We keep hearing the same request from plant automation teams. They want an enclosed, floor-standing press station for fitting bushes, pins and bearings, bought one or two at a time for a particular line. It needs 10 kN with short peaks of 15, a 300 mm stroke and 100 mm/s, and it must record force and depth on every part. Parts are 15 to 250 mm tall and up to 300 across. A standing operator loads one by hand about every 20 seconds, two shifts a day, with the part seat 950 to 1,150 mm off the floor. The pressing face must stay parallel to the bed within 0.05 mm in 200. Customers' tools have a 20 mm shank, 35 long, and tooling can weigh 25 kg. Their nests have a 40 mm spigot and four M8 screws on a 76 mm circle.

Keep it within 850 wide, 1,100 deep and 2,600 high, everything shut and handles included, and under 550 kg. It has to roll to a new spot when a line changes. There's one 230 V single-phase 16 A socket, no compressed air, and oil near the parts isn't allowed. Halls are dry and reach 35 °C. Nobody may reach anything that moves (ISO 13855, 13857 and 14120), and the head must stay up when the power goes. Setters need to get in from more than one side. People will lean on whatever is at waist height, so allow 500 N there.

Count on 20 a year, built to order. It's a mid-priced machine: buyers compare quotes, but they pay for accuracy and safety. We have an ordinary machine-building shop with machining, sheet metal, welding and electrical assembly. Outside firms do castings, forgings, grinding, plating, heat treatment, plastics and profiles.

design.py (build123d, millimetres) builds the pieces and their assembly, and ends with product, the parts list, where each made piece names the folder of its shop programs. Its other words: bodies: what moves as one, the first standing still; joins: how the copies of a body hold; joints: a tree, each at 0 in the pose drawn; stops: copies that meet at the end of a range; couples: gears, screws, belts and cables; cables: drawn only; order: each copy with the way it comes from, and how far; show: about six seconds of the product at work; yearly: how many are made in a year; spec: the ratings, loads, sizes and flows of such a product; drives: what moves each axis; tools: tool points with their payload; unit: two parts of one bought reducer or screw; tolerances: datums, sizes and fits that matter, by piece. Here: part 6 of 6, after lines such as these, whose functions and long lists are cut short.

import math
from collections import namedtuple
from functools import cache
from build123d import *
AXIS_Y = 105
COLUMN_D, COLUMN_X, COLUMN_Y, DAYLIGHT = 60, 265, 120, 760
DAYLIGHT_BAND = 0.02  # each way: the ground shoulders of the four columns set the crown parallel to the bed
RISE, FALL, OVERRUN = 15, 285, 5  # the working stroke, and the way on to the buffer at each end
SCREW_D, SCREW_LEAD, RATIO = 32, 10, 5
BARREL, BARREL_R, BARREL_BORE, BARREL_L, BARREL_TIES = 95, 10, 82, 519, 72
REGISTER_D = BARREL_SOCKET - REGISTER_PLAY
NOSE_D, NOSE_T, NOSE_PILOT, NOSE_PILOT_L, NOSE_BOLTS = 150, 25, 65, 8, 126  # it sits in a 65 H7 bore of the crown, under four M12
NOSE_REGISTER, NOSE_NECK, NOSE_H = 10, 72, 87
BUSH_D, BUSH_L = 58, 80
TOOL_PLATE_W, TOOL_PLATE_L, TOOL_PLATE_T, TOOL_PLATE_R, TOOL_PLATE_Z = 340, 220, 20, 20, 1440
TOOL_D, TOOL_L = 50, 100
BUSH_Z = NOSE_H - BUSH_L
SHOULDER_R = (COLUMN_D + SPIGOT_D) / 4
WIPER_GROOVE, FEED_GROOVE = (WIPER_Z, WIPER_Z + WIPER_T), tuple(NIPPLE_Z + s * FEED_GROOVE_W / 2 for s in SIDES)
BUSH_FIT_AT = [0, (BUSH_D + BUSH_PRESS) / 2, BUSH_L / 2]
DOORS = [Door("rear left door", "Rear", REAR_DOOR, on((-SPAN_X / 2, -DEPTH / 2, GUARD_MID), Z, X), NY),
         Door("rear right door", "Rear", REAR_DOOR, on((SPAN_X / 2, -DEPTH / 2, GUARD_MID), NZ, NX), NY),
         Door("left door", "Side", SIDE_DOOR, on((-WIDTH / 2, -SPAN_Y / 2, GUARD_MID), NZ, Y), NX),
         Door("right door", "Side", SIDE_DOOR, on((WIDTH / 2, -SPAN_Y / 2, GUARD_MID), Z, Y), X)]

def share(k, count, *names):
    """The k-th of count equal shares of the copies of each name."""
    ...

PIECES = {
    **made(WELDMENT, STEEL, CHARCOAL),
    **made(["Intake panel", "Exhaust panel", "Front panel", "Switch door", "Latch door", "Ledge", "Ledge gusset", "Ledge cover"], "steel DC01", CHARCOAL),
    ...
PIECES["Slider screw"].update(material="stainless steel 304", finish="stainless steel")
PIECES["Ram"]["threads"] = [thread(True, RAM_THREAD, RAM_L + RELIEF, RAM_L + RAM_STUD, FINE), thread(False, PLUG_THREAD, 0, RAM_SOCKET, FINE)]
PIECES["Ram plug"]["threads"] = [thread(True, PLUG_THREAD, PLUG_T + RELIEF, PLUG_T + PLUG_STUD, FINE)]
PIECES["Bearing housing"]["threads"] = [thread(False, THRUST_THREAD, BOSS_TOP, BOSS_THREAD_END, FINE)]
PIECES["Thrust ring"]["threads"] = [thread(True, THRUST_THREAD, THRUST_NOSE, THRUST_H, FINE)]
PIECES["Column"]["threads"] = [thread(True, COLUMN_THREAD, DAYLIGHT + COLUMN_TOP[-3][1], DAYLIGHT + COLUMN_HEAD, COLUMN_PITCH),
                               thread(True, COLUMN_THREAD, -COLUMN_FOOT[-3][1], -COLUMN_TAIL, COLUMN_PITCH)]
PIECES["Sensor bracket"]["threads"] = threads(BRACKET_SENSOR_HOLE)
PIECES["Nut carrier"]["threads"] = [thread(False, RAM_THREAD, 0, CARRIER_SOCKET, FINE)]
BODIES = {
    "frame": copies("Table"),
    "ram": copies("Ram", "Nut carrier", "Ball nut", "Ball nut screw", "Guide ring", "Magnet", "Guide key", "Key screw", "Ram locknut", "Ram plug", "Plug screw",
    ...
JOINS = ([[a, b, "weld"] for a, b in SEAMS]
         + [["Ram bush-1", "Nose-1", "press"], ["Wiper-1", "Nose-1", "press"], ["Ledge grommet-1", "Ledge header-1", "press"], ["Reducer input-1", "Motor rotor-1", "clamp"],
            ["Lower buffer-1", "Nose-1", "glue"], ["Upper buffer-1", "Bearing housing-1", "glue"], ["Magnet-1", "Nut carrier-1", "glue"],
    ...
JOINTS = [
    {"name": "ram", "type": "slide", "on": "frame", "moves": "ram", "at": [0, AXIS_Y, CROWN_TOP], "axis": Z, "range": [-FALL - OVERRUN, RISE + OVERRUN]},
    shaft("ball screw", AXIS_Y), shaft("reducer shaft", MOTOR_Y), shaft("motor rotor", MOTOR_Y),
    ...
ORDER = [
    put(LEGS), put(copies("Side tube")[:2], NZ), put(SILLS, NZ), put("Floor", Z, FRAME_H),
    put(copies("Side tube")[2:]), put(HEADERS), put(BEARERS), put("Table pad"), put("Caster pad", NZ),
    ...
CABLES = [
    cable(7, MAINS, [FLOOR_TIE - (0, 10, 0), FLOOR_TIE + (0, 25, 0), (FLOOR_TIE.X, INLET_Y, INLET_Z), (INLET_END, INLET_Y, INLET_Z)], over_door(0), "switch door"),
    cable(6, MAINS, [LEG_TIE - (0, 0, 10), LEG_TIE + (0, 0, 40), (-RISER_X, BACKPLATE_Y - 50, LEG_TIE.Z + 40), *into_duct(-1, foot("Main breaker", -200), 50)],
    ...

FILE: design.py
product = {
    "name": "Enclosed four-column servo press, 10 kN",
    "yearly": 20,
    "pieces": PIECES,
    "bodies": BODIES,
    "joins": JOINS,
    "joints": JOINTS,
    "stops": [{"joint": "ram", "at": -FALL - OVERRUN, "between": ["Nut carrier-1", "Lower buffer-1"]},
              {"joint": "ram", "at": RISE + OVERRUN, "between": ["Ball nut-1", "Upper buffer-1"]},
              *[{"joint": d.name, "at": 0, "between": [f"Free stile-{k + 1}", buffer]} for k, d in enumerate(DOORS) for buffer in share(k, 4, "Door buffer")]],
    "couples": [
        {"follows": "ball screw", "drive": "ram", "ratio": -360 / SCREW_LEAD, "between": ["Ball screw-1", "Ball nut-1"], "unit": True},
        {"follows": "reducer shaft", "drive": "ball screw", "between": ["Reducer pulley-1", "Screw pulley-1"], "belt": "Belt-1"},
        {"follows": "motor rotor", "drive": "reducer shaft", "ratio": RATIO, "between": ["Reducer input-1", "Reducer output-1"], "unit": True},
    ],
    # 4 N m x 5 x 0.85 over a lead of 10 mm gives 10.7 kN; 3000 rpm gives 100 mm/s; the drive limits the peak.
    "drives": [{"joint": "ram", "by": ["Motor case-1", "Motor rotor-1"], "rated": 10000, "peak": 15000, "speed": 100, "brake": True}],
    "tools": [{"on": "Press tool-1", "at": [0, AXIS_Y, TOOL_PLATE_Z - TOOL_L], "payload_kg": 25}],
    "tolerances": {
        "Column": {"general": "ISO 2768-mK", "datums": [[SHOULDER_R, 0, 0]], "features": [{"at": [SHOULDER_R, 0, DAYLIGHT], "place": DAYLIGHT_BAND}]},
        # The press fit of the bush, on both sides of the nose's grease groove
        "Nose": {"general": "ISO 2768-mK", "datums": [[0, BARREL / 2, 0], [REGISTER_D / 2, 0, NOSE_T + NOSE_REGISTER / 2]],
                 "features": [{"at": [0, BUSH_D / 2, z], "size": "H7"} for z in ((BUSH_Z + FEED_GROOVE[0]) / 2, NOSE_H / 2)]},
        "Ram bush": {"general": "ISO 2768-mK", "datums": [BUSH_FIT_AT], "features": [{"at": BUSH_FIT_AT, "size": "h7"}]},
    },
    "cables": CABLES,
    "order": ORDER,
    "show": [{"move": {"ram": 20 - FALL}, "seconds": 2.7}, {"move": {"ram": -FALL}, "seconds": 0.8}, {"light": True, "seconds": 0.4}, {"move": {"ram": 0}, "seconds": 2.9}],
    "spec": {"grams": 405000, "volts": 230, "watts": 1500, "loads": [{"joint": "ram", "newtons": 10000}]},
}
